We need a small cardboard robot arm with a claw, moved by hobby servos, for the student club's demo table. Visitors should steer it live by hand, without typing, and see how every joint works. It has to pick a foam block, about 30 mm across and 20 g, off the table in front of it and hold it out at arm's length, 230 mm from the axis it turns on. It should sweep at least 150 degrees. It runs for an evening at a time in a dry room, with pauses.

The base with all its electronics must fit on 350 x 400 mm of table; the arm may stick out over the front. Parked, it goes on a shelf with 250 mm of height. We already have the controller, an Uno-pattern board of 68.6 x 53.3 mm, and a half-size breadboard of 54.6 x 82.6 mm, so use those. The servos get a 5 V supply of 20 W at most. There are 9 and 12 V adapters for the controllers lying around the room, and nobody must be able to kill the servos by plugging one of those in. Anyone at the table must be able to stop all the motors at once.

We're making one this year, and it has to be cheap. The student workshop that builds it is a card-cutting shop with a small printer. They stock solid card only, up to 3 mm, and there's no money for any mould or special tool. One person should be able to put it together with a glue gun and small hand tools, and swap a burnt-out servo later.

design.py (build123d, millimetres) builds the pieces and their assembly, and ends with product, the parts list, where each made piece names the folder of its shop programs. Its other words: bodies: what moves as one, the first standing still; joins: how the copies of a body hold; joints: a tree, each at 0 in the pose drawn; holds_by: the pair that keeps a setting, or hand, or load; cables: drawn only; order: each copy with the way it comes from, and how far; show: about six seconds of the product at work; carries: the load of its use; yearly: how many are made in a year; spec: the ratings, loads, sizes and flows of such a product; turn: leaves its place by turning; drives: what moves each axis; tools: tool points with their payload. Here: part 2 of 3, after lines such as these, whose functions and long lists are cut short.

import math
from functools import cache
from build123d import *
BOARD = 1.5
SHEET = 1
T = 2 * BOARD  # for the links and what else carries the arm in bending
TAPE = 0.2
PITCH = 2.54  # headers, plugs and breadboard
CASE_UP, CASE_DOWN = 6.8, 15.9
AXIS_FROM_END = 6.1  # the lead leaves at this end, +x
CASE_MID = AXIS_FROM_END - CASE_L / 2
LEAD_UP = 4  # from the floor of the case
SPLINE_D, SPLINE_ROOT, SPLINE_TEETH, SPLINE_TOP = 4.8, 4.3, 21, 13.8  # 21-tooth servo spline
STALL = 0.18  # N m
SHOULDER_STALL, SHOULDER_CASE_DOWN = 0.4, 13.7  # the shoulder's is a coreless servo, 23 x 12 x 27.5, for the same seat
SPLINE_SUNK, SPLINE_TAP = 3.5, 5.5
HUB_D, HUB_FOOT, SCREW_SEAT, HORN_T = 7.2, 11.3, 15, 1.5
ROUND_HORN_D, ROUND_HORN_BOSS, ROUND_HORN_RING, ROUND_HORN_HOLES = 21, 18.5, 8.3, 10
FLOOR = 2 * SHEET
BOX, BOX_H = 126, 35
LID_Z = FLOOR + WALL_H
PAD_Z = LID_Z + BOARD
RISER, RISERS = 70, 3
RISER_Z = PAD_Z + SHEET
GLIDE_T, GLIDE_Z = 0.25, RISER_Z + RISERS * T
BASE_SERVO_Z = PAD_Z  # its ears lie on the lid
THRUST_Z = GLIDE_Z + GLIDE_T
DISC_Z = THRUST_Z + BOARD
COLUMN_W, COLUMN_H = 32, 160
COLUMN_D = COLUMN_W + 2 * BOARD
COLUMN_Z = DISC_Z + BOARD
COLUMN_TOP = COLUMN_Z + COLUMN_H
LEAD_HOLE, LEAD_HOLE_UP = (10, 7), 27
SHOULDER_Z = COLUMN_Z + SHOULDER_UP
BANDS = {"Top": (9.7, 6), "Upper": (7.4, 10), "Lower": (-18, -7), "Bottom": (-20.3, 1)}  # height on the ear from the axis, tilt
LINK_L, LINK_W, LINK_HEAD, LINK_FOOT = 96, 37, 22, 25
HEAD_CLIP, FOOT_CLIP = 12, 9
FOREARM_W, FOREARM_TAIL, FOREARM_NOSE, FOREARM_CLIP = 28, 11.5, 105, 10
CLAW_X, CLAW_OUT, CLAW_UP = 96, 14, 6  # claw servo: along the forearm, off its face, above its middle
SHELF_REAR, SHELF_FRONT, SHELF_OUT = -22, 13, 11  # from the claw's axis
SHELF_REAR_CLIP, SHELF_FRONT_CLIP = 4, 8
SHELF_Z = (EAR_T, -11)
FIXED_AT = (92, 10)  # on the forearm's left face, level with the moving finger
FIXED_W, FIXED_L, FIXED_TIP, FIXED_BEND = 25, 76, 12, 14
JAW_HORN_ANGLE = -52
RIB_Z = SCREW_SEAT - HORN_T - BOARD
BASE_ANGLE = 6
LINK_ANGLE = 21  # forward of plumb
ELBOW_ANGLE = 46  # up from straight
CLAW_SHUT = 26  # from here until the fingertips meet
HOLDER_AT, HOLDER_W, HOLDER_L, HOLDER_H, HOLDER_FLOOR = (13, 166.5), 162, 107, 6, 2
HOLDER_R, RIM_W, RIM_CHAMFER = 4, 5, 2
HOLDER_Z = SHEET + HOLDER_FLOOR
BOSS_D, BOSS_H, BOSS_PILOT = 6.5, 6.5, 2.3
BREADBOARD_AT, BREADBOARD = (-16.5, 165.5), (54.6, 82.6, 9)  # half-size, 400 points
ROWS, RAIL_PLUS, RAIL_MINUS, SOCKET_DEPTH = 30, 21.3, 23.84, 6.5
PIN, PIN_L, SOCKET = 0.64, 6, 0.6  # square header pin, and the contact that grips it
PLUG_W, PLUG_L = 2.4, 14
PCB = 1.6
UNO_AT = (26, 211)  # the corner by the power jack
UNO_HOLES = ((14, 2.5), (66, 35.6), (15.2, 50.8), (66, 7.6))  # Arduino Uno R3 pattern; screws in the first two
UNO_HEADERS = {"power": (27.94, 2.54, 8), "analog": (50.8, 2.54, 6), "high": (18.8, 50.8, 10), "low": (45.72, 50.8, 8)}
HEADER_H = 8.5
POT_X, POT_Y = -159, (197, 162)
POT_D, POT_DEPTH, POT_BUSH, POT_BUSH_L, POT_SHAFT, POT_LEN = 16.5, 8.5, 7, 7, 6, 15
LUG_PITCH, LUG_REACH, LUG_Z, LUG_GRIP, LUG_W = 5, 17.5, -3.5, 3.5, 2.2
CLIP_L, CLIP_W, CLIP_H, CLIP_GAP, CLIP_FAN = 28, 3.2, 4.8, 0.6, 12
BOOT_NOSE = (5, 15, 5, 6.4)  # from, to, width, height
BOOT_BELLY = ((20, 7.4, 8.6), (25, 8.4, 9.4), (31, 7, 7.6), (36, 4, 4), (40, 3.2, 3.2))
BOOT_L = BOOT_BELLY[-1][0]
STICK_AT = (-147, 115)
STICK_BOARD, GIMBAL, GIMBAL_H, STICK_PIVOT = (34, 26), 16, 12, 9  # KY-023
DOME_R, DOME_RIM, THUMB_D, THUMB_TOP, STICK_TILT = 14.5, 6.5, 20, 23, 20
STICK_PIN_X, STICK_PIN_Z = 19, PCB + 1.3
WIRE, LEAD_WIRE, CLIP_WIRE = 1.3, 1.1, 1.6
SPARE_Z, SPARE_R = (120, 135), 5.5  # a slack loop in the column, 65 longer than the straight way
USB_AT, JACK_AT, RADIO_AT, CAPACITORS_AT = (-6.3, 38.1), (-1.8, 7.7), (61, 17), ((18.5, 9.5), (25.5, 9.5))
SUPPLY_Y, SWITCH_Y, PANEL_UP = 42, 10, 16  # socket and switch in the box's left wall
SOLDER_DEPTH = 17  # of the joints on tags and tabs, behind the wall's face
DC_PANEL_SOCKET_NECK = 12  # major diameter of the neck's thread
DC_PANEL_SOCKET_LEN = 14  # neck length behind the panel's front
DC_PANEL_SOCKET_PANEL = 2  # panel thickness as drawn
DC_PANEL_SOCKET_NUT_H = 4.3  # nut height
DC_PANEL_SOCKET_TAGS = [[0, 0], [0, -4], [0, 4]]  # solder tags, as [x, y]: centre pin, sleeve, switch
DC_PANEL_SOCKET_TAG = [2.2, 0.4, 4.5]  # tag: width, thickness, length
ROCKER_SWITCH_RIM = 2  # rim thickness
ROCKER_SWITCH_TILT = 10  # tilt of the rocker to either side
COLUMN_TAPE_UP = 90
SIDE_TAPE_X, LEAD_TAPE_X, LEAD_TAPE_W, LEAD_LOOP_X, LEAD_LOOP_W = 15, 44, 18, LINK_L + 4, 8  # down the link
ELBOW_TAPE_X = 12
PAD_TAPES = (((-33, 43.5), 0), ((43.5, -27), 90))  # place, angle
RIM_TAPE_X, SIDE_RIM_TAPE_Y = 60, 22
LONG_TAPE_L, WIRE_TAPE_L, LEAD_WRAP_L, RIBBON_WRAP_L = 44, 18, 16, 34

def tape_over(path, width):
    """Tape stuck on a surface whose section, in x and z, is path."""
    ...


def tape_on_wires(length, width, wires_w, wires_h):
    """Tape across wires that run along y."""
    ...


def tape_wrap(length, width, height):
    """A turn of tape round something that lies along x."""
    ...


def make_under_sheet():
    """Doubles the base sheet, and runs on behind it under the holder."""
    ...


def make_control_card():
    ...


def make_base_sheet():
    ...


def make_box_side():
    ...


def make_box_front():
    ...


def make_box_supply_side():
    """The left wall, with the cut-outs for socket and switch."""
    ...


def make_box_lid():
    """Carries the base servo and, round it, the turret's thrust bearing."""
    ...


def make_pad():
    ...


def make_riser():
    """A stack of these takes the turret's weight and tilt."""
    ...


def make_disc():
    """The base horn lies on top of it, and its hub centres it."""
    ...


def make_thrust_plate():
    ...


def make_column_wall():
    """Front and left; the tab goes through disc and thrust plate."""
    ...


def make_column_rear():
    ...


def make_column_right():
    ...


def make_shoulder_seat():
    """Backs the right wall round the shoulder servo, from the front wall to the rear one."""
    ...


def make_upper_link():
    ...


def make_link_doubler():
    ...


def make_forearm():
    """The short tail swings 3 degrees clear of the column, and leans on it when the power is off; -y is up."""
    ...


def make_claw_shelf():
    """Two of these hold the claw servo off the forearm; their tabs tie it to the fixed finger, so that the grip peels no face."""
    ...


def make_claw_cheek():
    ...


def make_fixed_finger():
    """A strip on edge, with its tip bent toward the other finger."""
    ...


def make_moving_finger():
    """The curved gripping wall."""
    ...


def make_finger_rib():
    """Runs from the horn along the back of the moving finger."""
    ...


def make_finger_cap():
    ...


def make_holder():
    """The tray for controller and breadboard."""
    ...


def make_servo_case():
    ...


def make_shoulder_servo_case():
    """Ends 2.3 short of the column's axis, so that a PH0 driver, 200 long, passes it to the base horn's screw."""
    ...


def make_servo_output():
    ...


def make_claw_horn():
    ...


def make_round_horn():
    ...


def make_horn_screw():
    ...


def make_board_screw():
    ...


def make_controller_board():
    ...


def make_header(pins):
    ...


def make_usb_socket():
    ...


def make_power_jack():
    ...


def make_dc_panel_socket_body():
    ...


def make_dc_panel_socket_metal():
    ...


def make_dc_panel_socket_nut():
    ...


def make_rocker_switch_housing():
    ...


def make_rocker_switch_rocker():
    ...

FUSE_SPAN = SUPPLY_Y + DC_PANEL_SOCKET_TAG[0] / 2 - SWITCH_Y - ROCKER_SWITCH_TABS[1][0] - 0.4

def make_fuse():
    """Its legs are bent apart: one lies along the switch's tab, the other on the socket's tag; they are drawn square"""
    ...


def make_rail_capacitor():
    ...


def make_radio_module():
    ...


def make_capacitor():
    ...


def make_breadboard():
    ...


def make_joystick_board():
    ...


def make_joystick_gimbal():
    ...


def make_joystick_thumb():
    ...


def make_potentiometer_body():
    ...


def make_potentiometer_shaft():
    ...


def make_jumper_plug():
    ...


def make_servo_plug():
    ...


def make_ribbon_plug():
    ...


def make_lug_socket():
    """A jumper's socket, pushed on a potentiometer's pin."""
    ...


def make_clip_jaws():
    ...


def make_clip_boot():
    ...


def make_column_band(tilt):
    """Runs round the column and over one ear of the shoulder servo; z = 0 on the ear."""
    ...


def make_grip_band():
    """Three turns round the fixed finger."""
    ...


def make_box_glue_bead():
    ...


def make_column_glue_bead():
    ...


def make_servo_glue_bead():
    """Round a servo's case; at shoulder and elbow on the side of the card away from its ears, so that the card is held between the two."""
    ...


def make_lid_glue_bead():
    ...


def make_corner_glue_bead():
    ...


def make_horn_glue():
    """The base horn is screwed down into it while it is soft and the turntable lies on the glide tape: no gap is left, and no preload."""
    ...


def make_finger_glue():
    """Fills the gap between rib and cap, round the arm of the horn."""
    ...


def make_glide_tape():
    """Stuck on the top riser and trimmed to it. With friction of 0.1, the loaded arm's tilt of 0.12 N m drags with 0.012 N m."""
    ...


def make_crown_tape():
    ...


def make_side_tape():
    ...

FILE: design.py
@cache
def make_elbow_tape():
    """Over the forearm's edge and on to the rim of its horn."""
    rim = ROUND_HORN_D / 2 - FOREARM_W / 2
    return tape_over(((rim - 4, HORN_T), (rim, HORN_T), (0, 0), (0, -T), (-7, -T)), 26)


@cache
def make_lead_tape():
    return tape_on_wires(28, LEAD_TAPE_W, 4, 1.6)


@cache
def make_lead_loop():
    """Holds the claw's lead at the front edge of the link."""
    return tape_over(((-9, 0), (0, 0), (1, 1.8), (6, 1.8), (6, -T), (-8, -T)), LEAD_LOOP_W)


@cache
def make_column_tape():
    return tape_over(((-COLUMN_D / 2, 0), (COLUMN_D / 2, 0)), 12)


@cache
def make_pad_tape():
    return tape_over(((-18, 0), (18, 0)), 16)


@cache
def make_tape_loop():
    """Sticky side out, under each control."""
    return tape_over(((-14, 0), (14, 0)), 13)


@cache
def make_joystick_tape():
    edge = STICK_BOARD[0] / 2
    return tape_over(((-edge - 10, 0), (-edge - 3, 0), (-edge, TAPE + PCB), (-edge + 7, TAPE + PCB)), 42)


@cache
def make_long_wire_tape():
    return tape_on_wires(20, LONG_TAPE_L, 7, 2.2)


@cache
def make_wire_tape():
    return tape_on_wires(20, WIRE_TAPE_L, 10, 2.2)


@cache
def make_rim_tape():
    """From the base sheet over the holder's front rim; x = 0 at the holder's edge."""
    return tape_over(((-19, SHEET), (-11, SHEET), (RIM_CHAMFER, HOLDER_H), (RIM_W, HOLDER_H), (RIM_W + 6, HOLDER_FLOOR), (RIM_W + 14, HOLDER_FLOOR)), 28)


@cache
def make_side_rim_tape():
    return tape_over(((-RIM_W - 4, HOLDER_FLOOR), (-RIM_W - 2, HOLDER_FLOOR), (-RIM_W, HOLDER_H), (-RIM_CHAMFER, HOLDER_H), (0, HOLDER_H - RIM_CHAMFER), (0, 0)), 42)


@cache
def make_rear_tape():
    """From the breadboard's end over the rear rim to the card."""
    end = BREADBOARD_AT[1] + BREADBOARD[1] / 2 - HOLDER_AT[1] - HOLDER_L / 2
    return tape_over(((end, HOLDER_H + 3), (end, HOLDER_H), (-RIM_CHAMFER, HOLDER_H), (0, HOLDER_H - RIM_CHAMFER), (2, 0), (7, 0)), 48)


@cache
def make_plug_wrap():
    return tape_wrap(20, 2 * PITCH + PLUG_W, PLUG_W)


@cache
def make_lead_wrap():
    return tape_wrap(LEAD_WRAP_L, 3 * LEAD_WIRE + 0.6, LEAD_WIRE + 0.6)


@cache
def make_ribbon_wrap():
    return tape_wrap(RIBBON_WRAP_L, 4 * PITCH + PLUG_W, PLUG_W)


@cache
def make_clip_wrap():
    """Binds the three clips on the rear potentiometer."""
    start, end, width, height = BOOT_NOSE
    span = lambda x: 2 * (LUG_PITCH + (x + 1) * math.tan(math.radians(CLIP_FAN))) + width + 0.2
    with BuildPart() as wrap:
        for skin, mode in ((2 * TAPE, Mode.ADD), (0, Mode.SUBTRACT)):
            for x in (start - 2, end - 1.5):
                with BuildSketch(Plane.YZ.offset(x)):
                    RectangleRounded(span(x) + 2 * skin, height + 2 * skin, 1 + skin)
            loft(mode=mode)
    return wrap.part


# ================================================================ where things stand
def frame(origin, x, z):
    return Plane(origin, x_dir=x, z_dir=z).location


def toward(origin, target):
    """x runs from origin to target, and y is level."""
    x = (Vector(target) - Vector(origin)).normalized()
    return frame(origin, x, x.cross(Vector(0, 0, 1).cross(x)))


def spot(place, *xyz):
    return (place * Pos(*xyz)).position


def way(place, *xyz):
    return spot(place, *xyz) - place.position


CROWN = (LINK_HEAD + LINK_W / 2 - HEAD_CLIP) / math.sqrt(2)  # from the shoulder's axis to a clipped corner
BASE_SERVO = Pos(0, 0, BASE_SERVO_Z) * Rot(0, 0, 90)
TURRET = Rot(0, 0, BASE_ANGLE)
BASE_HORN = TURRET * Pos(0, 0, BASE_SERVO_Z) * Rot(0, 0, 90)
SHOULDER_SERVO = TURRET * frame((-COLUMN_W / 2, 0, SHOULDER_Z), (0, 0, 1), (-1, 0, 0))
SHOULDER_HORN = SHOULDER_SERVO * Rot(0, 0, 180 + LINK_ANGLE)
LINK = SHOULDER_HORN * Pos(0, 0, HUB_FOOT)  # x down the link, y forward, z outward
ELBOW_SERVO = LINK * Pos(LINK_L, 0, 0) * Rot(0, 180, 0)
ELBOW_HORN = ELBOW_SERVO * Rot(0, 0, 180 - ELBOW_ANGLE)
FOREARM = ELBOW_HORN * Pos(0, 0, HUB_FOOT)
ARM = FOREARM * Rot(90, 0, 0)  # x along the forearm, y to the left, z up
CLAW_SERVO = ARM * Pos(CLAW_X, -CLAW_OUT, CLAW_UP)
CLAW_HORN = CLAW_SERVO * Rot(0, 0, JAW_HORN_ANGLE)
FIXED_FINGER = ARM * Rot(90, 0, 0) * Pos(*FIXED_AT, -T)
SEAT = Pos(0, 0, SCREW_SEAT)
FLIPPED = Rot(180, 0, 0)
SERVO_BEADS = [SHOULDER_SERVO * Pos(CASE_MID, 0, -BOARD - T) * FLIPPED, ELBOW_SERVO * Pos(CASE_MID, 0, -T) * FLIPPED, CLAW_SERVO * Pos(CASE_MID, 0, SHELF_Z[1] + T)]
COLUMN_FRONT, COLUMN_LEFT, COLUMN_REAR, COLUMN_RIGHT = [TURRET * Rot(0, 0, 90 * k) * frame((0, BOARD - across / 2, COLUMN_Z), (1, 0, 0), (0, -1, 0))
                                                        for k, across in enumerate(2 * (COLUMN_D, COLUMN_W))]
RIGHT_WALL, LEFT_WALL = [frame((x, 0, FLOOR), (0, 1, 0), (1, 0, 0)) for x in (-BOX / 2, BOX / 2 - BOARD)]
SUPPLY, SWITCH = [LEFT_WALL * Pos(y, PANEL_UP, BOARD) for y in (SUPPLY_Y, SWITCH_Y)]

HOLDER = Pos(*HOLDER_AT, SHEET)
UNO = Pos(*UNO_AT, HOLDER_Z + BOSS_H) * Rot(0, 0, -90)
UNO_TOP = UNO * Pos(0, 0, PCB)
STICK = Pos(*STICK_AT, SHEET + TAPE)
RIBBON_PLUG = STICK * Pos(STICK_PIN_X, 0, STICK_PIN_Z)
POTS = [Pos(POT_X, y, SHEET + TAPE + POT_DEPTH) for y in POT_Y]
STANDING = Rot(0, -90, 0)  # a plug with its pin down


def lug(pot, k, fan=0):
    return POTS[pot] * Pos(LUG_REACH - LUG_GRIP, k * LUG_PITCH, LUG_Z) * Rot(0, 0, fan)


def header_pin(name, k):
    u, v, _ = UNO_HEADERS[name]
    return Pos(spot(UNO_TOP, u + k * PITCH, v, HEADER_H)) * STANDING


def board_hole(x, row):
    return Pos(BREADBOARD_AT[0] + x, BREADBOARD_AT[1] + row * PITCH, HOLDER_Z + BREADBOARD[2])


SUPPLY_ROWS = {"supply 1": (4, 4), "supply 2": (-2, -2), "supply 3": (-7, -7)}
RAIL_ROWS = {"claw": (6, 5), "shoulder": (1, -1), "elbow": (-4, -6), "base": (-8, -10), **SUPPLY_ROWS}  # on the + rail, on the - rail
LOGIC_ROWS = {"feed": 13, "joystick": 8, "elbow pot": 11, "claw pot": -12}  # on the - rail; their 5 V has a strip of its own
LOGIC_STRIP, CAPACITOR_ROW = -10.5, -14
PLUS = {**{name: board_hole(RAIL_PLUS, row) * STANDING for name, (row, _) in RAIL_ROWS.items()},
        **{name: board_hole((5.5 - k) * PITCH, LOGIC_STRIP) * STANDING for k, name in enumerate(LOGIC_ROWS)}}
MINUS = {name: board_hole(RAIL_MINUS, row) * STANDING for name, row in (*[(name, row) for name, (_, row) in RAIL_ROWS.items()], *LOGIC_ROWS.items())}
PINS = {"5V": ("power", 4), "GND": ("power", 5), "A0": ("analog", 0), "A1": ("analog", 1), "A2": ("analog", 2), "A3": ("analog", 3),
        "D2": ("low", 5), "D9": ("high", 8), "D10": ("high", 7), "D11": ("high", 6), "D12": ("high", 5)}
UNO_SOCKETS = {"power": "Short header-1", "low": "Short header-2", "analog": "Analog header-1", "high": "Long header-1"}
UNO_PIN = {name: header_pin(*at) for name, at in PINS.items()}

# Each servo's plug hangs between its lead and three long jumpers, whose arcs give the base its slack; x runs back toward the servo.
JOINTS = {"shoulder": toward((34, 60, 61), (25, 36, 59)), "elbow": toward((44, 82, 57), (32, 64, 55)),
          "claw": toward((-6, 86, 54), (-11, 60, 52)), "base": toward((38, 122, 35), (33, 104, 32))}
SERVO_JUMPERS = {name: [place * Pos(0, k * PITCH, 0) * Rot(0, 0, 180) for k in (-1, 0, 1)] for name, place in JOINTS.items()}
LEAD_WRAPS = {"shoulder": toward((15, 31, 59), (5, 26, 63)), "claw": toward((-10, 54, 55), (-8, 40, 60))}
RIBBON_JOINT = toward((-6, 208, 59), (-21, 218, 52))
RIBBON_JUMPERS = [RIBBON_JOINT * Pos(0, -k * PITCH, 0) * Rot(0, 0, 180) for k in range(-2, 3)]

ON_SIDE = Rot(90, 0, 0)  # a clip that grips an upright pin
CLIP_SIDE = BOOT_BELLY[1][1] / 2
NEAR_CLIPS = {"Black": lug(0, 1, CLIP_FAN), "Green": lug(0, 0), "Red": lug(0, -1, -CLIP_FAN), "Yellow": lug(1, 0)}
FAR_CLIPS = {"Black": Pos(-51.5, 168, HOLDER_Z + CLIP_SIDE) * Rot(0, 0, -90) * ON_SIDE,
             "Green": Pos(-58, 213, HOLDER_Z + CLIP_SIDE) * Rot(0, 0, -90) * ON_SIDE,
             "Red": Pos(-86, 223, SHEET + CLIP_SIDE) * Rot(0, 0, -75) * ON_SIDE,
             "Yellow": toward((-23, 153, 32), (-51, 176, 16)) * ON_SIDE}
CLIP_JUMPERS = {name: place * Pos(1.5, PIN_L - CLIP_W / 2, 0) * Rot(0, 0, 90) for name, place in FAR_CLIPS.items()}
LUG_SOCKETS = [lug(1, 1), lug(1, -1)]
JUMPER_PLUGS = [*[(place, UNO_SOCKETS[PINS[name][0]]) for name, place in UNO_PIN.items()],  # each with the copy that it is stuck in
                *[(place, "Breadboard-1") for place in (*PLUS.values(), *MINUS.values())],
                *[(place, f"Servo plug-{k}") for k, three in enumerate(SERVO_JUMPERS.values(), 1) for place in three],
                *[(place, "Ribbon plug-2") for place in RIBBON_JUMPERS],
                *[(place, f"{name} clip-2") for name, place in CLIP_JUMPERS.items()]]

TAPE_LOOPS = [*[Pos(POT_X, y, SHEET) * Rot(0, 0, 90) for y in POT_Y], Pos(*STICK_AT, SHEET)]
LONG_TAPES = [Pos(-99, 147, SHEET), Pos(-12, 86, FLOOR) * Rot(0, 0, 90)]  # the wires run under them along y
WIRE_TAPES = [Pos(-78, 160, SHEET), Pos(-96, STICK_AT[1] - 1, SHEET) * Rot(0, 0, 90), Pos(-48, 76, FLOOR) * Rot(0, 0, -90)]

if __name__ == "__main__":
    assembly = Compound(children=[
        Location() * make_under_sheet(),  # Under sheet-1
        Location() * make_control_card(),  # Control card-1
        Pos(0, 0, SHEET) * make_base_sheet(),  # Base sheet-1
        RIGHT_WALL * make_box_side(),  # Box side-1
        LEFT_WALL * make_box_supply_side(),  # Box supply side-1
        frame((0, BOARD - BOX / 2, FLOOR), (1, 0, 0), (0, -1, 0)) * make_box_front(),  # Box front-1
        Pos(0, 0, LID_Z) * make_box_lid(),  # Box lid-1
        Pos(0, 0, PAD_Z) * make_pad(),  # Pad-1
        *[Pos(0, 0, RISER_Z + T * k) * make_riser() for k in range(RISERS)],  # Riser
        Pos(0, 0, GLIDE_Z) * make_glide_tape(),  # Glide tape-1
        Pos(0, 0, FLOOR) * make_box_glue_bead(),  # Box glue bead-1
        *[frame((side * BOX / 2, 0, PAD_Z), (side, 0, 0), (0, -side, 0)) * make_lid_glue_bead() for side in (-1, 1)],  # Lid glue bead
        *[Rot(0, 0, angle) * Pos(BOX / 2, BOX / 2, FLOOR + BOX_H / 2) * make_corner_glue_bead() for angle in (180, 270)],  # Corner glue bead
        SUPPLY * make_dc_panel_socket_body(),  # Supply socket-1
        SUPPLY * make_dc_panel_socket_metal(),  # Supply contacts-1
        SUPPLY * Pos(0, 0, DC_PANEL_SOCKET_PANEL - BOARD) * make_dc_panel_socket_nut(),  # Supply nut-1
        SUPPLY * Pos((DC_PANEL_SOCKET_TAG[0] - FUSE_SPAN) / 2, DC_PANEL_SOCKET_TAG[1] / 2, -SOLDER_DEPTH) * make_fuse(),  # Fuse-1
        SWITCH * make_rocker_switch_housing(),  # Switch housing-1
        SWITCH * make_rocker_switch_rocker(),  # Switch rocker-1
        BASE_SERVO * make_servo_case(),  # Blue servo case-1
        BASE_HORN * make_servo_output(),  # Blue servo output-1
        TURRET * Pos(0, 0, THRUST_Z) * make_thrust_plate(),  # Thrust plate-1
        TURRET * Pos(0, 0, DISC_Z) * make_disc(),  # Disc-1
        Pos(0, 0, COLUMN_Z) * make_horn_glue(),  # Horn glue-1
        *[horn * make_round_horn() for horn in (BASE_HORN, SHOULDER_HORN, ELBOW_HORN)],  # Round horn
        *[place * make_column_wall() for place in (COLUMN_FRONT, COLUMN_LEFT)],  # Column wall
        COLUMN_REAR * make_column_rear(),  # Column rear-1
        COLUMN_RIGHT * make_column_right(),  # Column right-1
        TURRET * Pos(0, 0, COLUMN_Z) * make_column_glue_bead(),  # Column glue bead-1
        SHOULDER_SERVO * Pos(0, 0, -BOARD - T) * make_shoulder_seat(),  # Shoulder seat-1
        SHOULDER_SERVO * make_shoulder_servo_case(),  # Shoulder servo case-1
        *[place * make_servo_glue_bead() for place in SERVO_BEADS],  # Servo glue bead
        TURRET * Pos(0, 0, SHOULDER_Z + BANDS["Top"][0]) * make_column_band(BANDS["Top"][1]),  # Top rubber band-1
        TURRET * Pos(0, 0, SHOULDER_Z + BANDS["Upper"][0]) * make_column_band(BANDS["Upper"][1]),  # Upper rubber band-1
        TURRET * Pos(0, 0, SHOULDER_Z + BANDS["Lower"][0]) * make_column_band(BANDS["Lower"][1]),  # Lower rubber band-1
        TURRET * Pos(0, 0, SHOULDER_Z + BANDS["Bottom"][0]) * make_column_band(BANDS["Bottom"][1]),  # Bottom rubber band-1
        TURRET * frame((-COLUMN_W / 2, 0, COLUMN_Z + COLUMN_TAPE_UP), (0, 1, 0), (-1, 0, 0)) * make_column_tape(),  # Column tape-1
        SHOULDER_HORN * make_servo_output(),  # Shoulder servo output-1
        LINK * make_upper_link(),  # Upper link-1
        LINK * Pos(0, 0, -T) * make_link_doubler(),  # Link doubler-1
        *[LINK * Rot(0, 0, angle) * Pos(CROWN, 0, T) * make_crown_tape() for angle in (135, -135)],  # Crown tape
        *[LINK * Pos(SIDE_TAPE_X, side * LINK_W / 2, T) * Rot(0, 0, side * 90) * make_side_tape() for side in (1, -1)],  # Side tape
        LINK * Pos(LEAD_TAPE_X, 0, T) * Rot(0, 0, 90) * make_lead_tape(),  # Lead tape-1
        LINK * Pos(LEAD_LOOP_X, LINK_W / 2, T) * Rot(0, 0, 90) * make_lead_loop(),  # Lead loop-1
        ELBOW_SERVO * make_servo_case(),  # Black servo case-1
        ELBOW_HORN * make_servo_output(),  # Black servo output-1
        FOREARM * make_forearm(),  # Forearm-1
        FOREARM * Pos(ELBOW_TAPE_X, -FOREARM_W / 2, T) * Rot(0, 0, -90) * make_elbow_tape(),  # Elbow tape-1
        *[CLAW_SERVO * Pos(0, 0, z) * make_claw_shelf() for z in SHELF_Z],  # Claw shelf
        CLAW_SERVO * Pos(SHELF_REAR + SHELF_REAR_CLIP, -SHELF_OUT, (sum(SHELF_Z) + T) / 2) * Rot(90, 0, 0) * make_claw_cheek(),  # Claw cheek-1
        FIXED_FINGER * make_fixed_finger(),  # Fixed finger-1
        FIXED_FINGER * make_grip_band(),  # Grip band-1
        CLAW_SERVO * make_servo_case(),  # Blue servo case-2
        CLAW_HORN * make_servo_output(),  # Blue servo output-2
        CLAW_HORN * make_claw_horn(),  # Claw horn-1
        CLAW_SERVO * Pos(0, 0, RIB_Z) * make_finger_rib(),  # Finger rib-1
        CLAW_SERVO * Pos(0, 0, RIB_Z + BOARD / 2) * make_moving_finger(),  # Moving finger-1
        CLAW_HORN * make_finger_glue(),  # Finger glue-1
        CLAW_HORN * SEAT * make_finger_cap(),  # Finger cap-1
        *[horn * SEAT * make_horn_screw() for horn in (BASE_HORN, SHOULDER_HORN, ELBOW_HORN, CLAW_HORN)],  # Horn screw
        *[Pos(*at, RISER_Z) * Rot(0, 0, angle) * make_pad_tape() for at, angle in PAD_TAPES],  # Pad tape
        HOLDER * make_holder(),  # Holder-1
        UNO * make_controller_board(),  # Controller board-1
        *[UNO_TOP * Pos(*UNO_HEADERS[name][:2]) * make_header(8) for name in ("power", "low")],  # Short header
        UNO_TOP * Pos(*UNO_HEADERS["analog"][:2]) * make_header(6),  # Analog header-1
        UNO_TOP * Pos(*UNO_HEADERS["high"][:2]) * make_header(10),  # Long header-1
        UNO_TOP * Pos(*USB_AT) * make_usb_socket(),  # USB socket-1
        UNO_TOP * Pos(*JACK_AT) * make_power_jack(),  # Power jack-1
        UNO_TOP * Pos(*RADIO_AT) * make_radio_module(),  # Radio module-1
        *[UNO_TOP * Pos(*at) * make_capacitor() for at in CAPACITORS_AT],  # Capacitor
        *[UNO_TOP * Pos(*hole) * make_board_screw() for hole in UNO_HOLES[:2]],  # Board screw
        Pos(*BREADBOARD_AT, HOLDER_Z) * make_breadboard(),  # Breadboard-1
        board_hole((RAIL_PLUS + RAIL_MINUS) / 2, CAPACITOR_ROW) * make_rail_capacitor(),  # Rail capacitor-1
        HOLDER * Pos(RIM_TAPE_X, -HOLDER_L / 2) * Rot(0, 0, 90) * make_rim_tape(),  # Rim tape-1
        HOLDER * Pos(HOLDER_W / 2, SIDE_RIM_TAPE_Y) * make_side_rim_tape(),  # Side rim tape-1
        Pos(BREADBOARD_AT[0], HOLDER_AT[1] + HOLDER_L / 2, SHEET) * Rot(0, 0, 90) * make_rear_tape(),  # Rear tape-1
        STICK * make_joystick_board(),  # Joystick board-1
        STICK * make_joystick_gimbal(),  # Joystick gimbal-1
        STICK * Pos(0, 0, STICK_PIVOT) * make_joystick_thumb(),  # Joystick thumb-1
        Pos(*STICK_AT, SHEET) * make_joystick_tape(),  # Joystick tape-1
        *[place * make_ribbon_plug() for place in (RIBBON_PLUG, RIBBON_JOINT)],  # Ribbon plug
        *[place * make_tape_loop() for place in TAPE_LOOPS],  # Tape loop
        *[pot * make_potentiometer_body() for pot in POTS],  # Potentiometer body
        *[pot * make_potentiometer_shaft() for pot in POTS],  # Potentiometer shaft
        *[clips["Black"] * make_clip_jaws() for clips in (NEAR_CLIPS, FAR_CLIPS)],  # Black clip
        *[clips["Black"] * make_clip_boot() for clips in (NEAR_CLIPS, FAR_CLIPS)],  # Black boot
        *[clips["Green"] * make_clip_jaws() for clips in (NEAR_CLIPS, FAR_CLIPS)],  # Green clip
        *[clips["Green"] * make_clip_boot() for clips in (NEAR_CLIPS, FAR_CLIPS)],  # Green boot
        *[clips["Red"] * make_clip_jaws() for clips in (NEAR_CLIPS, FAR_CLIPS)],  # Red clip
        *[clips["Red"] * make_clip_boot() for clips in (NEAR_CLIPS, FAR_CLIPS)],  # Red boot
        *[clips["Yellow"] * make_clip_jaws() for clips in (NEAR_CLIPS, FAR_CLIPS)],  # Yellow clip
        *[clips["Yellow"] * make_clip_boot() for clips in (NEAR_CLIPS, FAR_CLIPS)],  # Yellow boot
        lug(0, 0) * make_clip_wrap(),  # Clip wrap-1
        *[place * make_lug_socket() for place in LUG_SOCKETS],  # Lug socket
        *[place * make_jumper_plug() for place, _ in JUMPER_PLUGS],  # Jumper plug
        *[place * make_servo_plug() for place in JOINTS.values()],  # Servo plug
        *[place * make_plug_wrap() for place in JOINTS.values()],  # Plug wrap
        *[place * make_lead_wrap() for place in LEAD_WRAPS.values()],  # Lead wrap
        RIBBON_JOINT * make_ribbon_wrap(),  # Ribbon wrap-1
        *[place * make_long_wire_tape() for place in LONG_TAPES],  # Long wire tape
        *[place * make_wire_tape() for place in WIRE_TAPES],  # Wire tape
    ])


# ================================================================ wiring
WORLD = Location()
COLOURS = {"white": "#e8e8e4", "black": "#161616", "red": "#c0282d", "brown": "#5e3823", "orange": "#e0702a", "yellow": "#dcc12a",
           "green": "#1d6650", "blue": "#2f52a8", "purple": "#4a3580"}
X, Y, Z, BACK, DOWN = (1, 0, 0), (0, 1, 0), (0, 0, 1), (-1, 0, 0), (0, 0, -1)


def via(*xyz, on=WORLD, body="base", across=X, along=None):
    """A point of a cable, in the frame on; across is the way in which a flat lead's wires lie side by side."""
    return body, spot(on, *xyz), way(on, *across), along and way(on, *along)


def out_of(place, x=PLUG_L - 1):
    return via(x, 0, 0, on=place, along=X)


def into(place, x=PLUG_L - 1):
    return via(x, 0, 0, on=place, along=BACK)


def under(tape, length, x=0, sense=1):
    """Both mouths of the tunnel under a tape."""
    return [via(x, end * sense * length / 2, 1, on=tape, along=(0, sense, 0)) for end in (-1, 1)]


def side_by_side(points, shift):
    return [(body, at + across * shift, across, along) for body, at, across, along in points]


def wire(colour, *points, d=WIRE):
    through = []
    for k, (body, at, _, along) in enumerate(points):
        along = along or (at - points[k - 1][1]).normalized() + (points[k + 1][1] - at).normalized()
        through.append([body, [round(v, 2) for v in at], [round(v, 3) for v in along.normalized()]])
    return {"d": d, "finish": f"{COLOURS[colour]} plastic", "through": through}


def servo_lead(colours, servo, body, points, plug, down=CASE_DOWN):
    """Signal, supply and ground, from the servo's case to its plug."""
    start = via(AXIS_FROM_END - 1, 0, LEAD_UP - down, on=servo, body=body, across=Y, along=X)
    return [wire(colour, *side_by_side([start, *points], k * LEAD_WIRE), into(plug * Pos(0, k * PITCH, 0)), d=LEAD_WIRE) for k, colour in enumerate(colours, -1)]


def on_turret(*xyz, **how):
    return via(*xyz, on=TURRET, body="turret", **how)


def on_link(*xyz, **how):
    return via(*xyz, on=LINK, body="upper link", across=Y, **how)


def on_claw(*xyz, **how):
    return via(*xyz, on=CLAW_SERVO, body="forearm", across=Y, **how)


def spare(x):
    """Down, up and down again in the column: the length that shoulder and elbow draw on."""
    (low, high), r = SPARE_Z, SPARE_R
    turns = ((-2 * r, high, DOWN), (-2 * r, low, DOWN), (-r, low - r, Y), (0, low, Z), (0, high, Z), (r, high + r, Y), (2 * r, high, DOWN))
    return [on_turret(x, y, z, along=along) for y, z, along in turns]


def out_of_column(x, y, level):
    """Down the column, clear of its axis, and out of the hole in its rear wall."""
    z = COLUMN_Z + LEAD_HOLE_UP + 2 * level
    return [on_turret(x, y, SPARE_Z[0], along=DOWN), on_turret(x / 4, 8 + 2 * level, z + 8, along=DOWN),
            on_turret(0, COLUMN_D / 2 - BOARD, z, along=Y), on_turret(0, COLUMN_D / 2 + 1, z, along=Y)]


def up_link(x, width, y, z):
    """Under a tape on the upper link."""
    return [on_link(x + end * width / 2, y, z, along=BACK) for end in (1, -1)]


def wrapped(wrap):
    return [via(end * LEAD_WRAP_L / 2, 0, 0, on=wrap, across=Y, along=BACK) for end in (1, 0, -1)]


BLACK_LEAD, BLUE_LEAD = ("white", "red", "black"), ("orange", "red", "brown")
servo_leads = [
    *servo_lead(BLUE_LEAD, BASE_SERVO, "base", [via(*p, across=BACK) for p in ((8, 35, 24), (18, 62, 21), (24, 79, 8), (29, 93, 24))], JOINTS["base"]),
    *servo_lead(BLACK_LEAD, SHOULDER_SERVO, "turret", [
        on_turret(-6.3, 0, SHOULDER_Z + 9, across=Y, along=Z), on_turret(-6, 6.5, SHOULDER_Z + 16, across=(1, 0, -0.5), along=Y), on_turret(-5.5, 13, SHOULDER_Z + 9, along=DOWN),
        *out_of_column(-4, 13.5, 1), on_turret(4, 27, 70), *wrapped(LEAD_WRAPS["shoulder"])], JOINTS["shoulder"], SHOULDER_CASE_DOWN),
    *servo_lead(BLACK_LEAD, ELBOW_SERVO, "upper link", [
        on_link(78, 3, 9), on_link(64, -1, 4.5), *up_link(LEAD_TAPE_X, LEAD_TAPE_W, 0, 3.8), on_link(22, 9, 6), on_link(9, 23, 7), on_link(-4, 27, -2),
        on_turret(-9, -19, COLUMN_TOP + 4), on_turret(1, -11, COLUMN_TOP + 1), on_turret(2, -10, COLUMN_TOP - 15),
        on_turret(-4, -11, COLUMN_TOP - 45), *spare(-9), *out_of_column(-9, 2 * SPARE_R, 0), on_turret(3, 32, 68), via(18, 52, 56)], JOINTS["elbow"]),
    *servo_lead(BLUE_LEAD, CLAW_SERVO, "forearm", [
        on_claw(11, 0, -17, along=DOWN), on_claw(4, 0, -23), on_claw(-22, -1, -26), on_claw(-46, -1, -19),
        *up_link(LEAD_LOOP_X, LEAD_LOOP_W, LINK_W / 2 + 3.2, T), on_link(55, 22, 2), on_link(22, 23, -1), on_link(4, 26, -8),
        on_turret(-3, -20, COLUMN_TOP + 3), on_turret(7, -11, COLUMN_TOP + 1), on_turret(9, -9, COLUMN_TOP - 15),
        *spare(9), *out_of_column(9, 2 * SPARE_R, -1), on_turret(-2, 29, 67), *wrapped(LEAD_WRAPS["claw"])], JOINTS["claw"]),
]

JUMPER_WAYS = {  # for each servo: its output pin, then colour and arc of signal, supply and ground
    "base": ("D9", ("orange", (52, 150, 41), (68, 165, 46)), ("red", (36, 148, 44), (15, 150, 47)), ("brown", (37, 147, 49), (17, 142, 49))),
    "shoulder": ("D10", ("white", (46, 96, 75), (61, 129, 97), (77, 162, 81)), ("yellow", (40, 100, 73), (28, 150, 95), (8, 171, 68)), ("green", (43, 100, 68), (34, 156, 77), (12, 169, 60))),
    "elbow": ("D11", ("blue", (64, 124, 77), (81, 152, 112), (85, 177, 82)), ("red", (48, 118, 68), (18, 148, 64)), ("black", (53, 118, 70), (24, 148, 72))),
    "claw": ("D12", ("orange", (13, 135, 77), (41, 171, 99), (68, 186, 68)), ("red", (-2, 132, 76), (-2, 176, 104), (3, 186, 64)), ("black", (3, 133, 77), (8, 173, 97), (8, 182, 60))),
}
servo_jumpers = [wire(colour, out_of(plug), *[via(*p) for p in arc], into(end))
                 for name, (pin, *ways) in JUMPER_WAYS.items()
                 for (colour, *arc), plug, end in zip(ways, SERVO_JUMPERS[name], (UNO_PIN[pin], PLUS[name], MINUS[name]))]

feeds = [wire("red", out_of(UNO_PIN["5V"]), via(14, 158, 54), into(PLUS["feed"])),
         wire("black", out_of(UNO_PIN["GND"]), via(19, 184, 45), into(MINUS["feed"]))]


def supply_wires(k, name):
    """One of three pairs: from the switch's outlet tab and the socket's sleeve tag, out of the back of the box and over the holder's rim."""
    shift, rail_y = k * WIRE, PLUS[name].position.Y
    tab, tag = via(0, shift, -SOLDER_DEPTH, on=SWITCH, along=DOWN), via(0.6 * shift, DC_PANEL_SOCKET_TAGS[1][1], -SOLDER_DEPTH, on=SUPPLY, along=DOWN)
    run = lambda x: [via(x + shift, 72, 4, along=Y), via(x + shift - 2, 94, 7), via(x + shift - 20, 116, 24), via(x - 24, (116 + rail_y) / 2 + 6, 42)]
    return [wire("red", tab, via(34 + shift, 22, 15 + shift), via(33 + shift, 50, 8), *run(35), into(PLUS[name])),
            wire("black", tag, via(38, 50 - shift, 11), *run(39), into(MINUS[name]))]


supply = [cable for k, name in enumerate(SUPPLY_ROWS, -1) for cable in supply_wires(k, name)]

RIBBON_WAY = [*under(WIRE_TAPES[1], WIRE_TAPE_L, sense=-1), via(-77, 122, 7, across=(-0.7, 0.7, 0)), via(-75, 135, 11, across=BACK),
              *under(WIRE_TAPES[0] * Rot(0, 0, 180), WIRE_TAPE_L, -1.2, -1), via(-70, 186, 15, across=(-0.8, 0.6, 0)), via(-49, 205, 25, across=(-0.6, 0.8, 0)), via(-33, 221, 41, across=Y)]
RIBBON_ENDS = (  # the module's pins GND, +5V, VRx, VRy and SW: colour in the ribbon, then colour, arc and end of the jumper
    ("red", "black", (16, 186, 58), MINUS["joystick"]), ("orange", "red", (8, 170, 58), PLUS["joystick"]), ("yellow", "yellow", (25, 174, 61), UNO_PIN["A0"]),
    ("green", "green", (28, 173, 64), UNO_PIN["A1"]), ("blue", "blue", (52, 172, 60), UNO_PIN["D2"]))
ribbon = [wire(colour, out_of(RIBBON_PLUG * Pos(0, k * PITCH, 0)), *side_by_side(RIBBON_WAY, k * WIRE),
               *[into(RIBBON_JOINT * Pos(0, -k * PITCH, 0), x) for x in (RIBBON_WRAP_L / 2, PLUG_L - 1)]) for k, (colour, *_) in enumerate(RIBBON_ENDS, -2)]
ribbon_jumpers = [wire(colour, out_of(plug), out_of(plug, RIBBON_WRAP_L / 2), via(*arc), into(end)) for plug, (_, colour, arc, end) in zip(RIBBON_JUMPERS, RIBBON_ENDS)]

CLIP_WAYS = {  # the spare length of each lead lies in a loop behind the box, or in it
    "Black": [via(-94, 201, 5), *under(LONG_TAPES[0], LONG_TAPE_L, 2, -1), via(-92, 114, 7), via(-66, 84, 9), via(-50, 58, 16), via(-36, 58, 16), via(-38, 84, 10), via(-50, 110, 11)],
    "Green": [via(-96, 188, 5), *under(LONG_TAPES[0], LONG_TAPE_L, 0, -1), via(-100, 114, 7), via(-84, 82, 6),
              *under(WIRE_TAPES[2], WIRE_TAPE_L), via(-27, 66, 7), via(-34, 52, 8), via(-46, 62, 9), via(-58, 112, 10), via(-60, 145, 9)],
    "Red": [via(-99, 181, 5), *under(LONG_TAPES[0], LONG_TAPE_L, -2, -1), via(-95, 114, 9), via(-66, 82, 14), via(-50, 56, 22), via(-38, 58, 22), via(-48, 88, 13),
            via(-68, 122, 17), via(-72, 139, 7), *under(WIRE_TAPES[0], WIRE_TAPE_L, 3.8)],
    "Yellow": [via(-86, 160, 22), via(-58, 148, 46), via(-12, 120, 28), via(20, 98, 10), *under(LONG_TAPES[1], LONG_TAPE_L), via(-46, 92, 11), via(-74, 112, 15),
               via(-88, 150, 10), via(-78, 178, 18), via(-64, 184, 13)],
}
clip_leads = [wire(name.lower(), out_of(NEAR_CLIPS[name], CLIP_L), out_of(NEAR_CLIPS[name], BOOT_L), *points,
                   into(FAR_CLIPS[name], BOOT_L), into(FAR_CLIPS[name], CLIP_L), d=CLIP_WIRE) for name, points in CLIP_WAYS.items()]

pot_jumpers = [
    wire("red", out_of(CLIP_JUMPERS["Red"]), via(-70, 220, 40), via(-20, 170, 54), into(PLUS["elbow pot"])),
    wire("black", out_of(CLIP_JUMPERS["Black"]), via(-42, 174, 46), via(-8, 190, 50), into(MINUS["elbow pot"])),
    wire("green", out_of(CLIP_JUMPERS["Green"]), via(-45, 203, 44), via(5, 168, 56), into(UNO_PIN["A2"])),
    wire("yellow", out_of(CLIP_JUMPERS["Yellow"]), via(-12, 155, 64), via(18, 153, 58), into(UNO_PIN["A3"])),
    wire("brown", out_of(LUG_SOCKETS[0]), via(-119, 170, 13), via(-80, 156, 46), via(-44, 136, 58), via(-16, 136, 45), into(PLUS["claw pot"])),
    wire("purple", out_of(LUG_SOCKETS[1]), via(-119, 153, 12), via(-70, 136, 42), via(-20, 123, 58), via(4, 127, 44), into(MINUS["claw pot"])),
]


# ================================================================ product
def card(make):
    return {"folder": make.__name__[5:], "material": "card", "finish": "#a5835a card"}


def bought(name, material, finish, grams, **more):
    return {"bought": name, "material": material, "finish": finish, "grams": grams, **more}


def tape(size, finish="#e6e3da plastic", kind="white cloth tape", material="fabric"):
    return bought(f"{kind}, {size}, from the roll", material, finish, 0.1, flexible=True)


def band(size, finish):
    return bought(f"rubber band {size}", "rubber NR", finish, 0.2)


def hot_glue(grams):
    return bought(f"hot-melt glue, EVA resin, {grams} g from the stick", "resin", "#c4b394 plastic", grams)


def copies(name, count):
    return [f"{name}-{k}" for k in range(1, count + 1)]


def glued(first, *others):
    return [[first, other, "glue"] for other in others]


def put(*names, side=Z, on=WORLD, travel=40):
    return {"put": list(names), "from": [round(v, 4) for v in way(on, *side)], "travel": travel}


def stuck(*names):
    return [{"put": [name], "in_place": "wound"} for name in names]


def poured(name):
    return {"put": [name], "in_place": "poured"}


def hinge(name, on, moves, place, axis, limits, **more):
    return {"name": name, "type": "hinge", "on": on, "moves": moves, "at": list(place.position), "axis": list(way(place, *axis)), "range": limits, **more}


def drive(joint, servo, k, stall=STALL):
    """The makers give stall torque and free speed only; a third of stall is taken as the lasting torque."""
    return {"joint": joint, "by": [f"{servo} servo case-{k}", f"{servo} servo output-{k}"], "rated": round(stall / 3, 2), "peak": stall, "speed": 500, "brake": False}


BLUE_SERVO = "hobby servo micro 9 g, plastic gears 300:1, potentiometer feedback, 0.18 N m and 0.7 A at 4.8 V"
BLACK_SERVO = "hobby servo micro 12 g, metal gears 320:1, potentiometer feedback, 0.18 N m and 0.8 A at 4.8 V"
STRONG_SERVO = "hobby servo micro 20 g, 23 x 12 x 27.5, digital, coreless, steel gears, ball bearings, potentiometer feedback, 0.4 N m and 1.6 A at 5 V"
SUPPLY_SOCKET = "DC barrel socket, panel 5.5 x 2.5, M12, 24 V 5 A"
ROCKER_SWITCH = "rectangular rocker switch 21 x 15, cut-out 19.2 x 13, 1-pole, 10 A"
CONTROLLER = "Arduino Uno WiFi Rev2 controller board, 5 V"
JOYSTICK = "thumb joystick module KY-023, two 10k potentiometers, spring-centred"
POTENTIOMETER = "potentiometer WH148 B10K, 16 mm, 10k linear, split knurled shaft, board pins"
HORN_THREAD = [{"male": False, "d": 2, "pitch": 0.4, "from": [0, 0, SPLINE_TOP], "to": [0, 0, SPLINE_TOP - SPLINE_TAP]}]
BLACK, WHITE = "#161616 plastic", "#ecebe6 plastic"
CONTROLLER_PARTS = ["Controller board-1", *UNO_SOCKETS.values(), "USB socket-1", "Power jack-1", "Radio module-1", *copies("Capacitor", 2)]
BOX_WALLS = ["Box side-1", "Box supply side-1", "Box front-1"]
COLUMN_WALLS = ["Column right-1", "Column wall-1", "Column wall-2", "Column rear-1"]
COLUMN_BANDS = [f"{name} rubber band-1" for name in BANDS]
LINK_TAPES = [*copies("Crown tape", 2), *copies("Side tape", 2), "Lead tape-1", "Lead loop-1"]

product = {
    "name": "Cardboard servo",
    "yearly": 1,  # a one-off
    "pieces": {
        **{make.__name__[5:].replace("_", " ").capitalize(): card(make) for make in (
            make_under_sheet, make_control_card, make_base_sheet, make_box_side, make_box_supply_side, make_box_front, make_box_lid, make_pad, make_riser,
            make_thrust_plate, make_disc, make_column_wall, make_column_rear, make_column_right, make_shoulder_seat, make_upper_link, make_link_doubler,
            make_forearm, make_claw_shelf, make_claw_cheek, make_fixed_finger, make_moving_finger, make_finger_rib, make_finger_cap)},
        "Holder": {"folder": "holder", "material": "PLA", "finish": BLACK},
        "Blue servo case": bought(BLUE_SERVO, "PC", "#1f3596 plastic", 8.5),
        "Blue servo output": bought(BLUE_SERVO, "acetal (POM)", WHITE, 0.5, threads=HORN_THREAD),
        "Black servo case": bought(BLACK_SERVO, "ABS", BLACK, 11.3),
        "Black servo output": bought(BLACK_SERVO, "brass", "brass", 0.7, threads=HORN_THREAD),
        "Shoulder servo case": bought(STRONG_SERVO, "aluminium", "black paint", 19.3),
        "Shoulder servo output": bought(STRONG_SERVO, "steel", "zinc steel", 0.7, threads=HORN_THREAD),
        "Claw horn": bought("servo horn, single arm 18 mm, 21-tooth spline", "PA6", WHITE, 0.3),
        "Round horn": bought("servo horn, round 21 mm, 21-tooth spline", "PA6", WHITE, 0.8),
        "Horn screw": {"bought": "ISO7045 M2x6"},
        "Board screw": {"bought": "TAPPING 2.9x9.5"},
        **{f"{name} rubber band": band("no. 12, 2 mm wide", "#e2cfae plastic") for name in BANDS},
        "Grip band": band("no. 30, 3 mm wide", "#b8925c plastic"),
        "Box glue bead": hot_glue(1.9), "Column glue bead": hot_glue(0.8), "Finger glue": hot_glue(0.2),
        "Lid glue bead": hot_glue(0.7), "Corner glue bead": hot_glue(0.2), "Servo glue bead": hot_glue(0.4), "Horn glue": hot_glue(0.3),
        "Glide tape": bought("PTFE glide tape, self-adhesive, 0.25 thick, 70 x 70, from the roll", "PTFE", "#d9d4c8 plastic", 1.1, flexible=True),
        "Controller board": bought(CONTROLLER, "FR4", "#10202f plastic", 14),
        "Short header": bought(CONTROLLER, "PBT-GF30", BLACK, 0.7),
        "Analog header": bought(CONTROLLER, "PBT-GF30", BLACK, 0.5),
        "Long header": bought(CONTROLLER, "PBT-GF30", BLACK, 0.9),
        "USB socket": bought(CONTROLLER, "steel, nickel-plated", "nickel", 3.5),
        "Power jack": bought(CONTROLLER, "PBT-GF30", BLACK, 1.5),
        "Radio module": bought(CONTROLLER, "steel, tin-plated", "nickel", 1),
        "Capacitor": bought(CONTROLLER, "aluminium", "aluminium", 0.3),
        "Breadboard": bought("solderless breadboard, half size, 400 points, 2 A a contact, self-adhesive", "ABS", WHITE, 38),
        "Supply socket": bought(SUPPLY_SOCKET, "PA6-GF30", BLACK, 2, threads=[{"male": True, "d": DC_PANEL_SOCKET_NECK, "pitch": 1, "from": [0, 0, -DC_PANEL_SOCKET_LEN], "to": [0, 0, 0]}]),
        "Supply contacts": bought(SUPPLY_SOCKET, "brass, nickel-plated", "nickel", 0.55),
        "Supply nut": bought(SUPPLY_SOCKET, "brass, nickel-plated", "nickel", 2.1,
                             threads=[{"male": False, "d": DC_PANEL_SOCKET_NECK, "pitch": 1, "from": [0, 0, -DC_PANEL_SOCKET_PANEL - DC_PANEL_SOCKET_NUT_H], "to": [0, 0, -DC_PANEL_SOCKET_PANEL]}]),
        "Switch housing": bought(ROCKER_SWITCH, "PA6", BLACK, 3),
        "Switch rocker": bought(ROCKER_SWITCH, "PA6", "#c0282d plastic", 1),
        "Fuse": bought("resettable fuse, radial PTC, holds 4 A, 16 V", "copper, tin-plated", "#dcc12a plastic", 0.7),
        "Rail capacitor": bought("electrolytic capacitor, radial, 470 uF 10 V, 6.3 x 11", "aluminium", BLACK, 0.5),
        "Joystick board": bought(JOYSTICK, "FR4", BLACK, 5),
        "Joystick gimbal": bought(JOYSTICK, "zinc steel", "zinc steel", 4),
        "Joystick thumb": bought(JOYSTICK, "ABS", "#222224 plastic", 2),
        "Potentiometer body": bought(POTENTIOMETER, "zinc steel", "zinc steel", 6.5),
        "Potentiometer shaft": bought(POTENTIOMETER, "aluminium", "aluminium", 1.6),
        **{f"{name} clip": bought(f"crocodile clip, insulated 28 mm, 3 A, {name.lower()}", "mild steel, nickel-plated", "nickel", 1.2) for name in NEAR_CLIPS},
        **{f"{name} boot": bought(f"crocodile clip, insulated 28 mm, 3 A, {name.lower()}", "soft pvc", f"{COLOURS[name.lower()]} plastic", 0.7) for name in NEAR_CLIPS},
        "Jumper plug": bought("jumper wire plug, male, 2.54 mm, 3 A", "PBT-GF30", BLACK, 0.15),
        "Lug socket": bought("jumper wire socket, female, 2.54 mm, 3 A", "PBT-GF30", BLACK, 0.15),
        "Servo plug": bought("servo lead plug, 3 ways, 2.54 mm, 3 A", "PBT-GF30", BLACK, 0.4),
        "Ribbon plug": bought("jumper ribbon plug, female, 5 ways, 2.54 mm", "PBT-GF30", BLACK, 0.7),
        "Crown tape": tape("16 x 25"), "Side tape": tape("17 x 23"), "Lead tape": tape("18 x 30"), "Elbow tape": tape("26 x 18"),
        "Tape loop": tape("13 x 28, looped"), "Joystick tape": tape("42 x 18"), "Long wire tape": tape("44 x 22"), "Wire tape": tape("18 x 22"),
        "Rim tape": tape("28 x 40"), "Side rim tape": tape("42 x 16"), "Rear tape": tape("48 x 26"),
        "Plug wrap": tape("20 x 40"), "Lead wrap": tape("16 x 25"), "Ribbon wrap": tape("34 x 62"), "Clip wrap": tape("10 x 55"),
        "Lead loop": tape("8 x 36", "#8f7048 plastic", "brown paper tape", "paper"),
        "Column tape": tape("12 x 35", "#b9ae9c plastic", "matt clear tape", "acetate"), "Pad tape": tape("16 x 36", "#b9ae9c plastic", "matt clear tape", "acetate"),
    },
    "bodies": {
        "base": ["Base sheet-1"],
        "turret": ["Blue servo output-1", "Round horn-1", "Horn screw-1", "Horn glue-1", "Disc-1", "Thrust plate-1", *COLUMN_WALLS, "Column glue bead-1",
                   "Shoulder seat-1", "Shoulder servo case-1", "Servo glue bead-1", *COLUMN_BANDS, "Column tape-1"],
        "upper link": ["Shoulder servo output-1", "Round horn-2", "Horn screw-2", "Upper link-1", "Link doubler-1", *LINK_TAPES, "Black servo case-1", "Servo glue bead-2"],
        "forearm": ["Black servo output-1", "Round horn-3", "Horn screw-3", "Forearm-1", "Elbow tape-1", *copies("Claw shelf", 2), "Claw cheek-1", "Fixed finger-1", "Grip band-1",
                    "Blue servo case-2", "Servo glue bead-3"],
        "moving finger": ["Blue servo output-2", "Claw horn-1", "Horn screw-4", "Finger rib-1", "Moving finger-1", "Finger glue-1", "Finger cap-1"],
        "joystick": ["Joystick thumb-1"],
        "elbow knob": ["Potentiometer shaft-1"],
        "claw knob": ["Potentiometer shaft-2"],
        "switch": ["Switch rocker-1"],
    },
    "joins": [  # glue is hot-melt, white glue between layers and in slots, and the adhesive of tapes and breadboard
        *glued("Base sheet-1", "Under sheet-1", "Control card-1", *BOX_WALLS, "Long wire tape-2", "Wire tape-3", "Rim tape-1"),
        *glued("Box front-1", *BOX_WALLS[:2]),
        *glued("Box lid-1", *BOX_WALLS, "Pad-1", "Blue servo case-1"),
        *glued("Pad-1", "Riser-1", "Pad tape-1", "Pad tape-2"),
        *glued("Riser-2", "Riser-1", "Riser-3"),
        *glued("Glide tape-1", "Riser-3"),
        ["Switch housing-1", "Box supply side-1", "snap"],
        *[["Fuse-1", name, "solder"] for name in ("Supply contacts-1", "Switch housing-1")],
        *glued("Disc-1", "Thrust plate-1", *COLUMN_WALLS),
        *glued("Horn glue-1", "Disc-1", "Round horn-1"),
        *glued("Column right-1", "Column wall-1", "Column rear-1", "Shoulder servo case-1", "Column tape-1"),
        *glued("Column wall-2", "Column wall-1", "Column rear-1"),
        *glued("Shoulder seat-1", "Column right-1", "Column wall-1", "Column rear-1"),
        *glued("Servo glue bead-1", "Shoulder seat-1", "Shoulder servo case-1"),
        *[[name, "Column wall-2", "tie"] for name in COLUMN_BANDS],  # the bands grip by their stretch
        *glued("Upper link-1", "Link doubler-1", "Black servo case-1", "Round horn-2", *LINK_TAPES),
        *glued("Servo glue bead-2", "Upper link-1", "Black servo case-1"),
        *glued("Forearm-1", *copies("Claw shelf", 2), "Round horn-3", "Elbow tape-1", "Fixed finger-1"),
        *glued("Claw shelf-1", "Blue servo case-2", "Claw cheek-1", "Fixed finger-1"),
        *glued("Claw shelf-2", "Claw cheek-1", "Fixed finger-1"),
        *glued("Servo glue bead-3", "Claw shelf-2", "Blue servo case-2"),
        ["Grip band-1", "Fixed finger-1", "tie"],  # stretched round it
        *glued("Claw horn-1", "Finger rib-1", "Finger cap-1"),
        *glued("Finger rib-1", "Moving finger-1"),
        *glued("Finger glue-1", "Finger rib-1", "Finger cap-1"),
        *glued("Box glue bead-1", "Base sheet-1", *BOX_WALLS),
        *[join for k, wall in enumerate(BOX_WALLS[:2], 1) for join in (*glued(f"Lid glue bead-{k}", wall, "Box lid-1"), *glued(f"Corner glue bead-{k}", wall, "Box front-1"))],
        *glued("Column glue bead-1", "Disc-1", *COLUMN_WALLS),
        *[["Controller board-1", name, "solder"] for name in CONTROLLER_PARTS[1:]],
        *glued("Holder-1", "Under sheet-1", "Breadboard-1", "Rim tape-1", "Side rim tape-1", "Rear tape-1"),
        *glued("Control card-1", "Joystick tape-1", *copies("Tape loop", 3), "Long wire tape-1", "Wire tape-1", "Wire tape-2"),
        *glued("Joystick board-1", "Joystick tape-1", "Tape loop-3"),
        *[[f"Tape loop-{k}", f"Potentiometer body-{k}", "glue"] for k in (1, 2)],
        *[[f"{name} clip-1", f"Potentiometer body-{1 + (name == 'Yellow')}", "clamp"] for name in NEAR_CLIPS],
        *glued("Clip wrap-1", "Black boot-1", "Green boot-1", "Red boot-1"),
        # Plugs are held by their sprung contacts, and come apart by hand
        *[[name, "Potentiometer body-2", "press"] for name in copies("Lug socket", 2)],
        ["Ribbon plug-1", "Joystick board-1", "press"], ["Rail capacitor-1", "Breadboard-1", "press"],
        *[[f"Jumper plug-{k}", socket, "clamp" if "clip" in socket else "press"] for k, (_, socket) in enumerate(JUMPER_PLUGS, 1)],
        *[[f"Plug wrap-{k}", f"Servo plug-{k}", "glue"] for k in range(1, 5)],
        ["Ribbon wrap-1", "Ribbon plug-2", "glue"],
        ["Black boot-2", "Holder-1", "rests"], ["Green boot-2", "Holder-1", "rests"], ["Red boot-2", "Control card-1", "rests"],
    ],
    "joints": [
        hinge("base", "base", "turret", BASE_SERVO * SEAT, Z, [-90 - BASE_ANGLE, 90 - BASE_ANGLE]),
        hinge("shoulder", "turret", "upper link", LINK, Z, [0, 120]),
        hinge("elbow", "upper link", "forearm", FOREARM, DOWN, [-ELBOW_ANGLE, 120 - ELBOW_ANGLE], after={"shoulder": 35}),  # straightens once the claw is clear of box and table
        hinge("claw", "forearm", "moving finger", CLAW_SERVO * SEAT, Z, [CLAW_SHUT - 90, CLAW_SHUT]),
        {"name": "joystick", "type": "ball", "on": "base", "moves": "joystick", "at": list(spot(STICK, 0, 0, STICK_PIVOT)), "axis": [0, 0, 1],
         "range": {"tilt": [-STICK_TILT, STICK_TILT], "lean": [-STICK_TILT, STICK_TILT], "turn": [-2, 2]}, "holds_by": ["Joystick thumb-1", "Joystick gimbal-1"]},
        *[hinge(name, "base", name, POTS[k], DOWN, [-150, 150], holds_by=[f"Potentiometer shaft-{k + 1}", f"Potentiometer body-{k + 1}"]) for k, name in enumerate(("elbow knob", "claw knob"))],
        hinge("switch", "base", "switch", SWITCH * Pos(0, 0, ROCKER_SWITCH_RIM / 2), Y, [0, 2 * ROCKER_SWITCH_TILT], holds_by=["Switch rocker-1", "Switch housing-1"]),
    ],
    "drives": [drive("base", "Blue", 1), drive("shoulder", "Shoulder", 1, SHOULDER_STALL), drive("elbow", "Black", 1), drive("claw", "Blue", 2)],
    "tools": [{"on": "Fixed finger-1", "at": [round(v, 1) for v in spot(FIXED_FINGER, FIXED_L - 6, FIXED_W / 3, 0)], "payload_kg": 0.02}],
    # Servo rail, 5 V, 3.8 A at the most: from a short-circuit-proof 5 V 4 A adapter (left out) in the supply socket, through the fuse
    #   and the rocker switch, which is the stop and cuts all four drives. Three pairs of 0.25 mm2 wires, soldered to switch and socket,
    #   enter the breadboard's + and - rails between the servos' jumpers, 1.3 A a contact. The rail capacitor bridges the starts.
    # Logic rail, 5 V, 0.1 A: from the controller's USB socket, fused at 0.5 A (its lead is left out). The red feed takes the 5V pin to a
    #   strip of the breadboard for joystick and potentiometers. The two rails share only the ground, by the black feed.
    # Servos: each has its own driver and feedback potentiometer, and no brake. At stall base and claw take 0.7 A, the elbow 0.8 A, the
    #   shoulder 1.6 A. Three wires run to each taped plug, and three jumpers from there to the servo rail and to the pulse output:
    #   base D9, shoulder D10, elbow D11, claw D12.
    #   The claw's lead slides in its loop at the elbow. It and the elbow's are spliced in the column to 530 and 430; the splices are left off
    # Joystick: five-wire ribbon to logic rail and ground, A0 (base), A1 (shoulder) and D2 (push switch).
    # Elbow potentiometer: red and black clip leads and jumpers to logic rail and ground, green from the wiper to A2.
    # Claw potentiometer: brown and purple jumpers to logic rail and ground, yellow clip lead and jumper from the wiper to A3.
    "cables": [*supply, *servo_leads, *servo_jumpers, *feeds, *ribbon, *ribbon_jumpers, *clip_leads, *pot_jumpers],
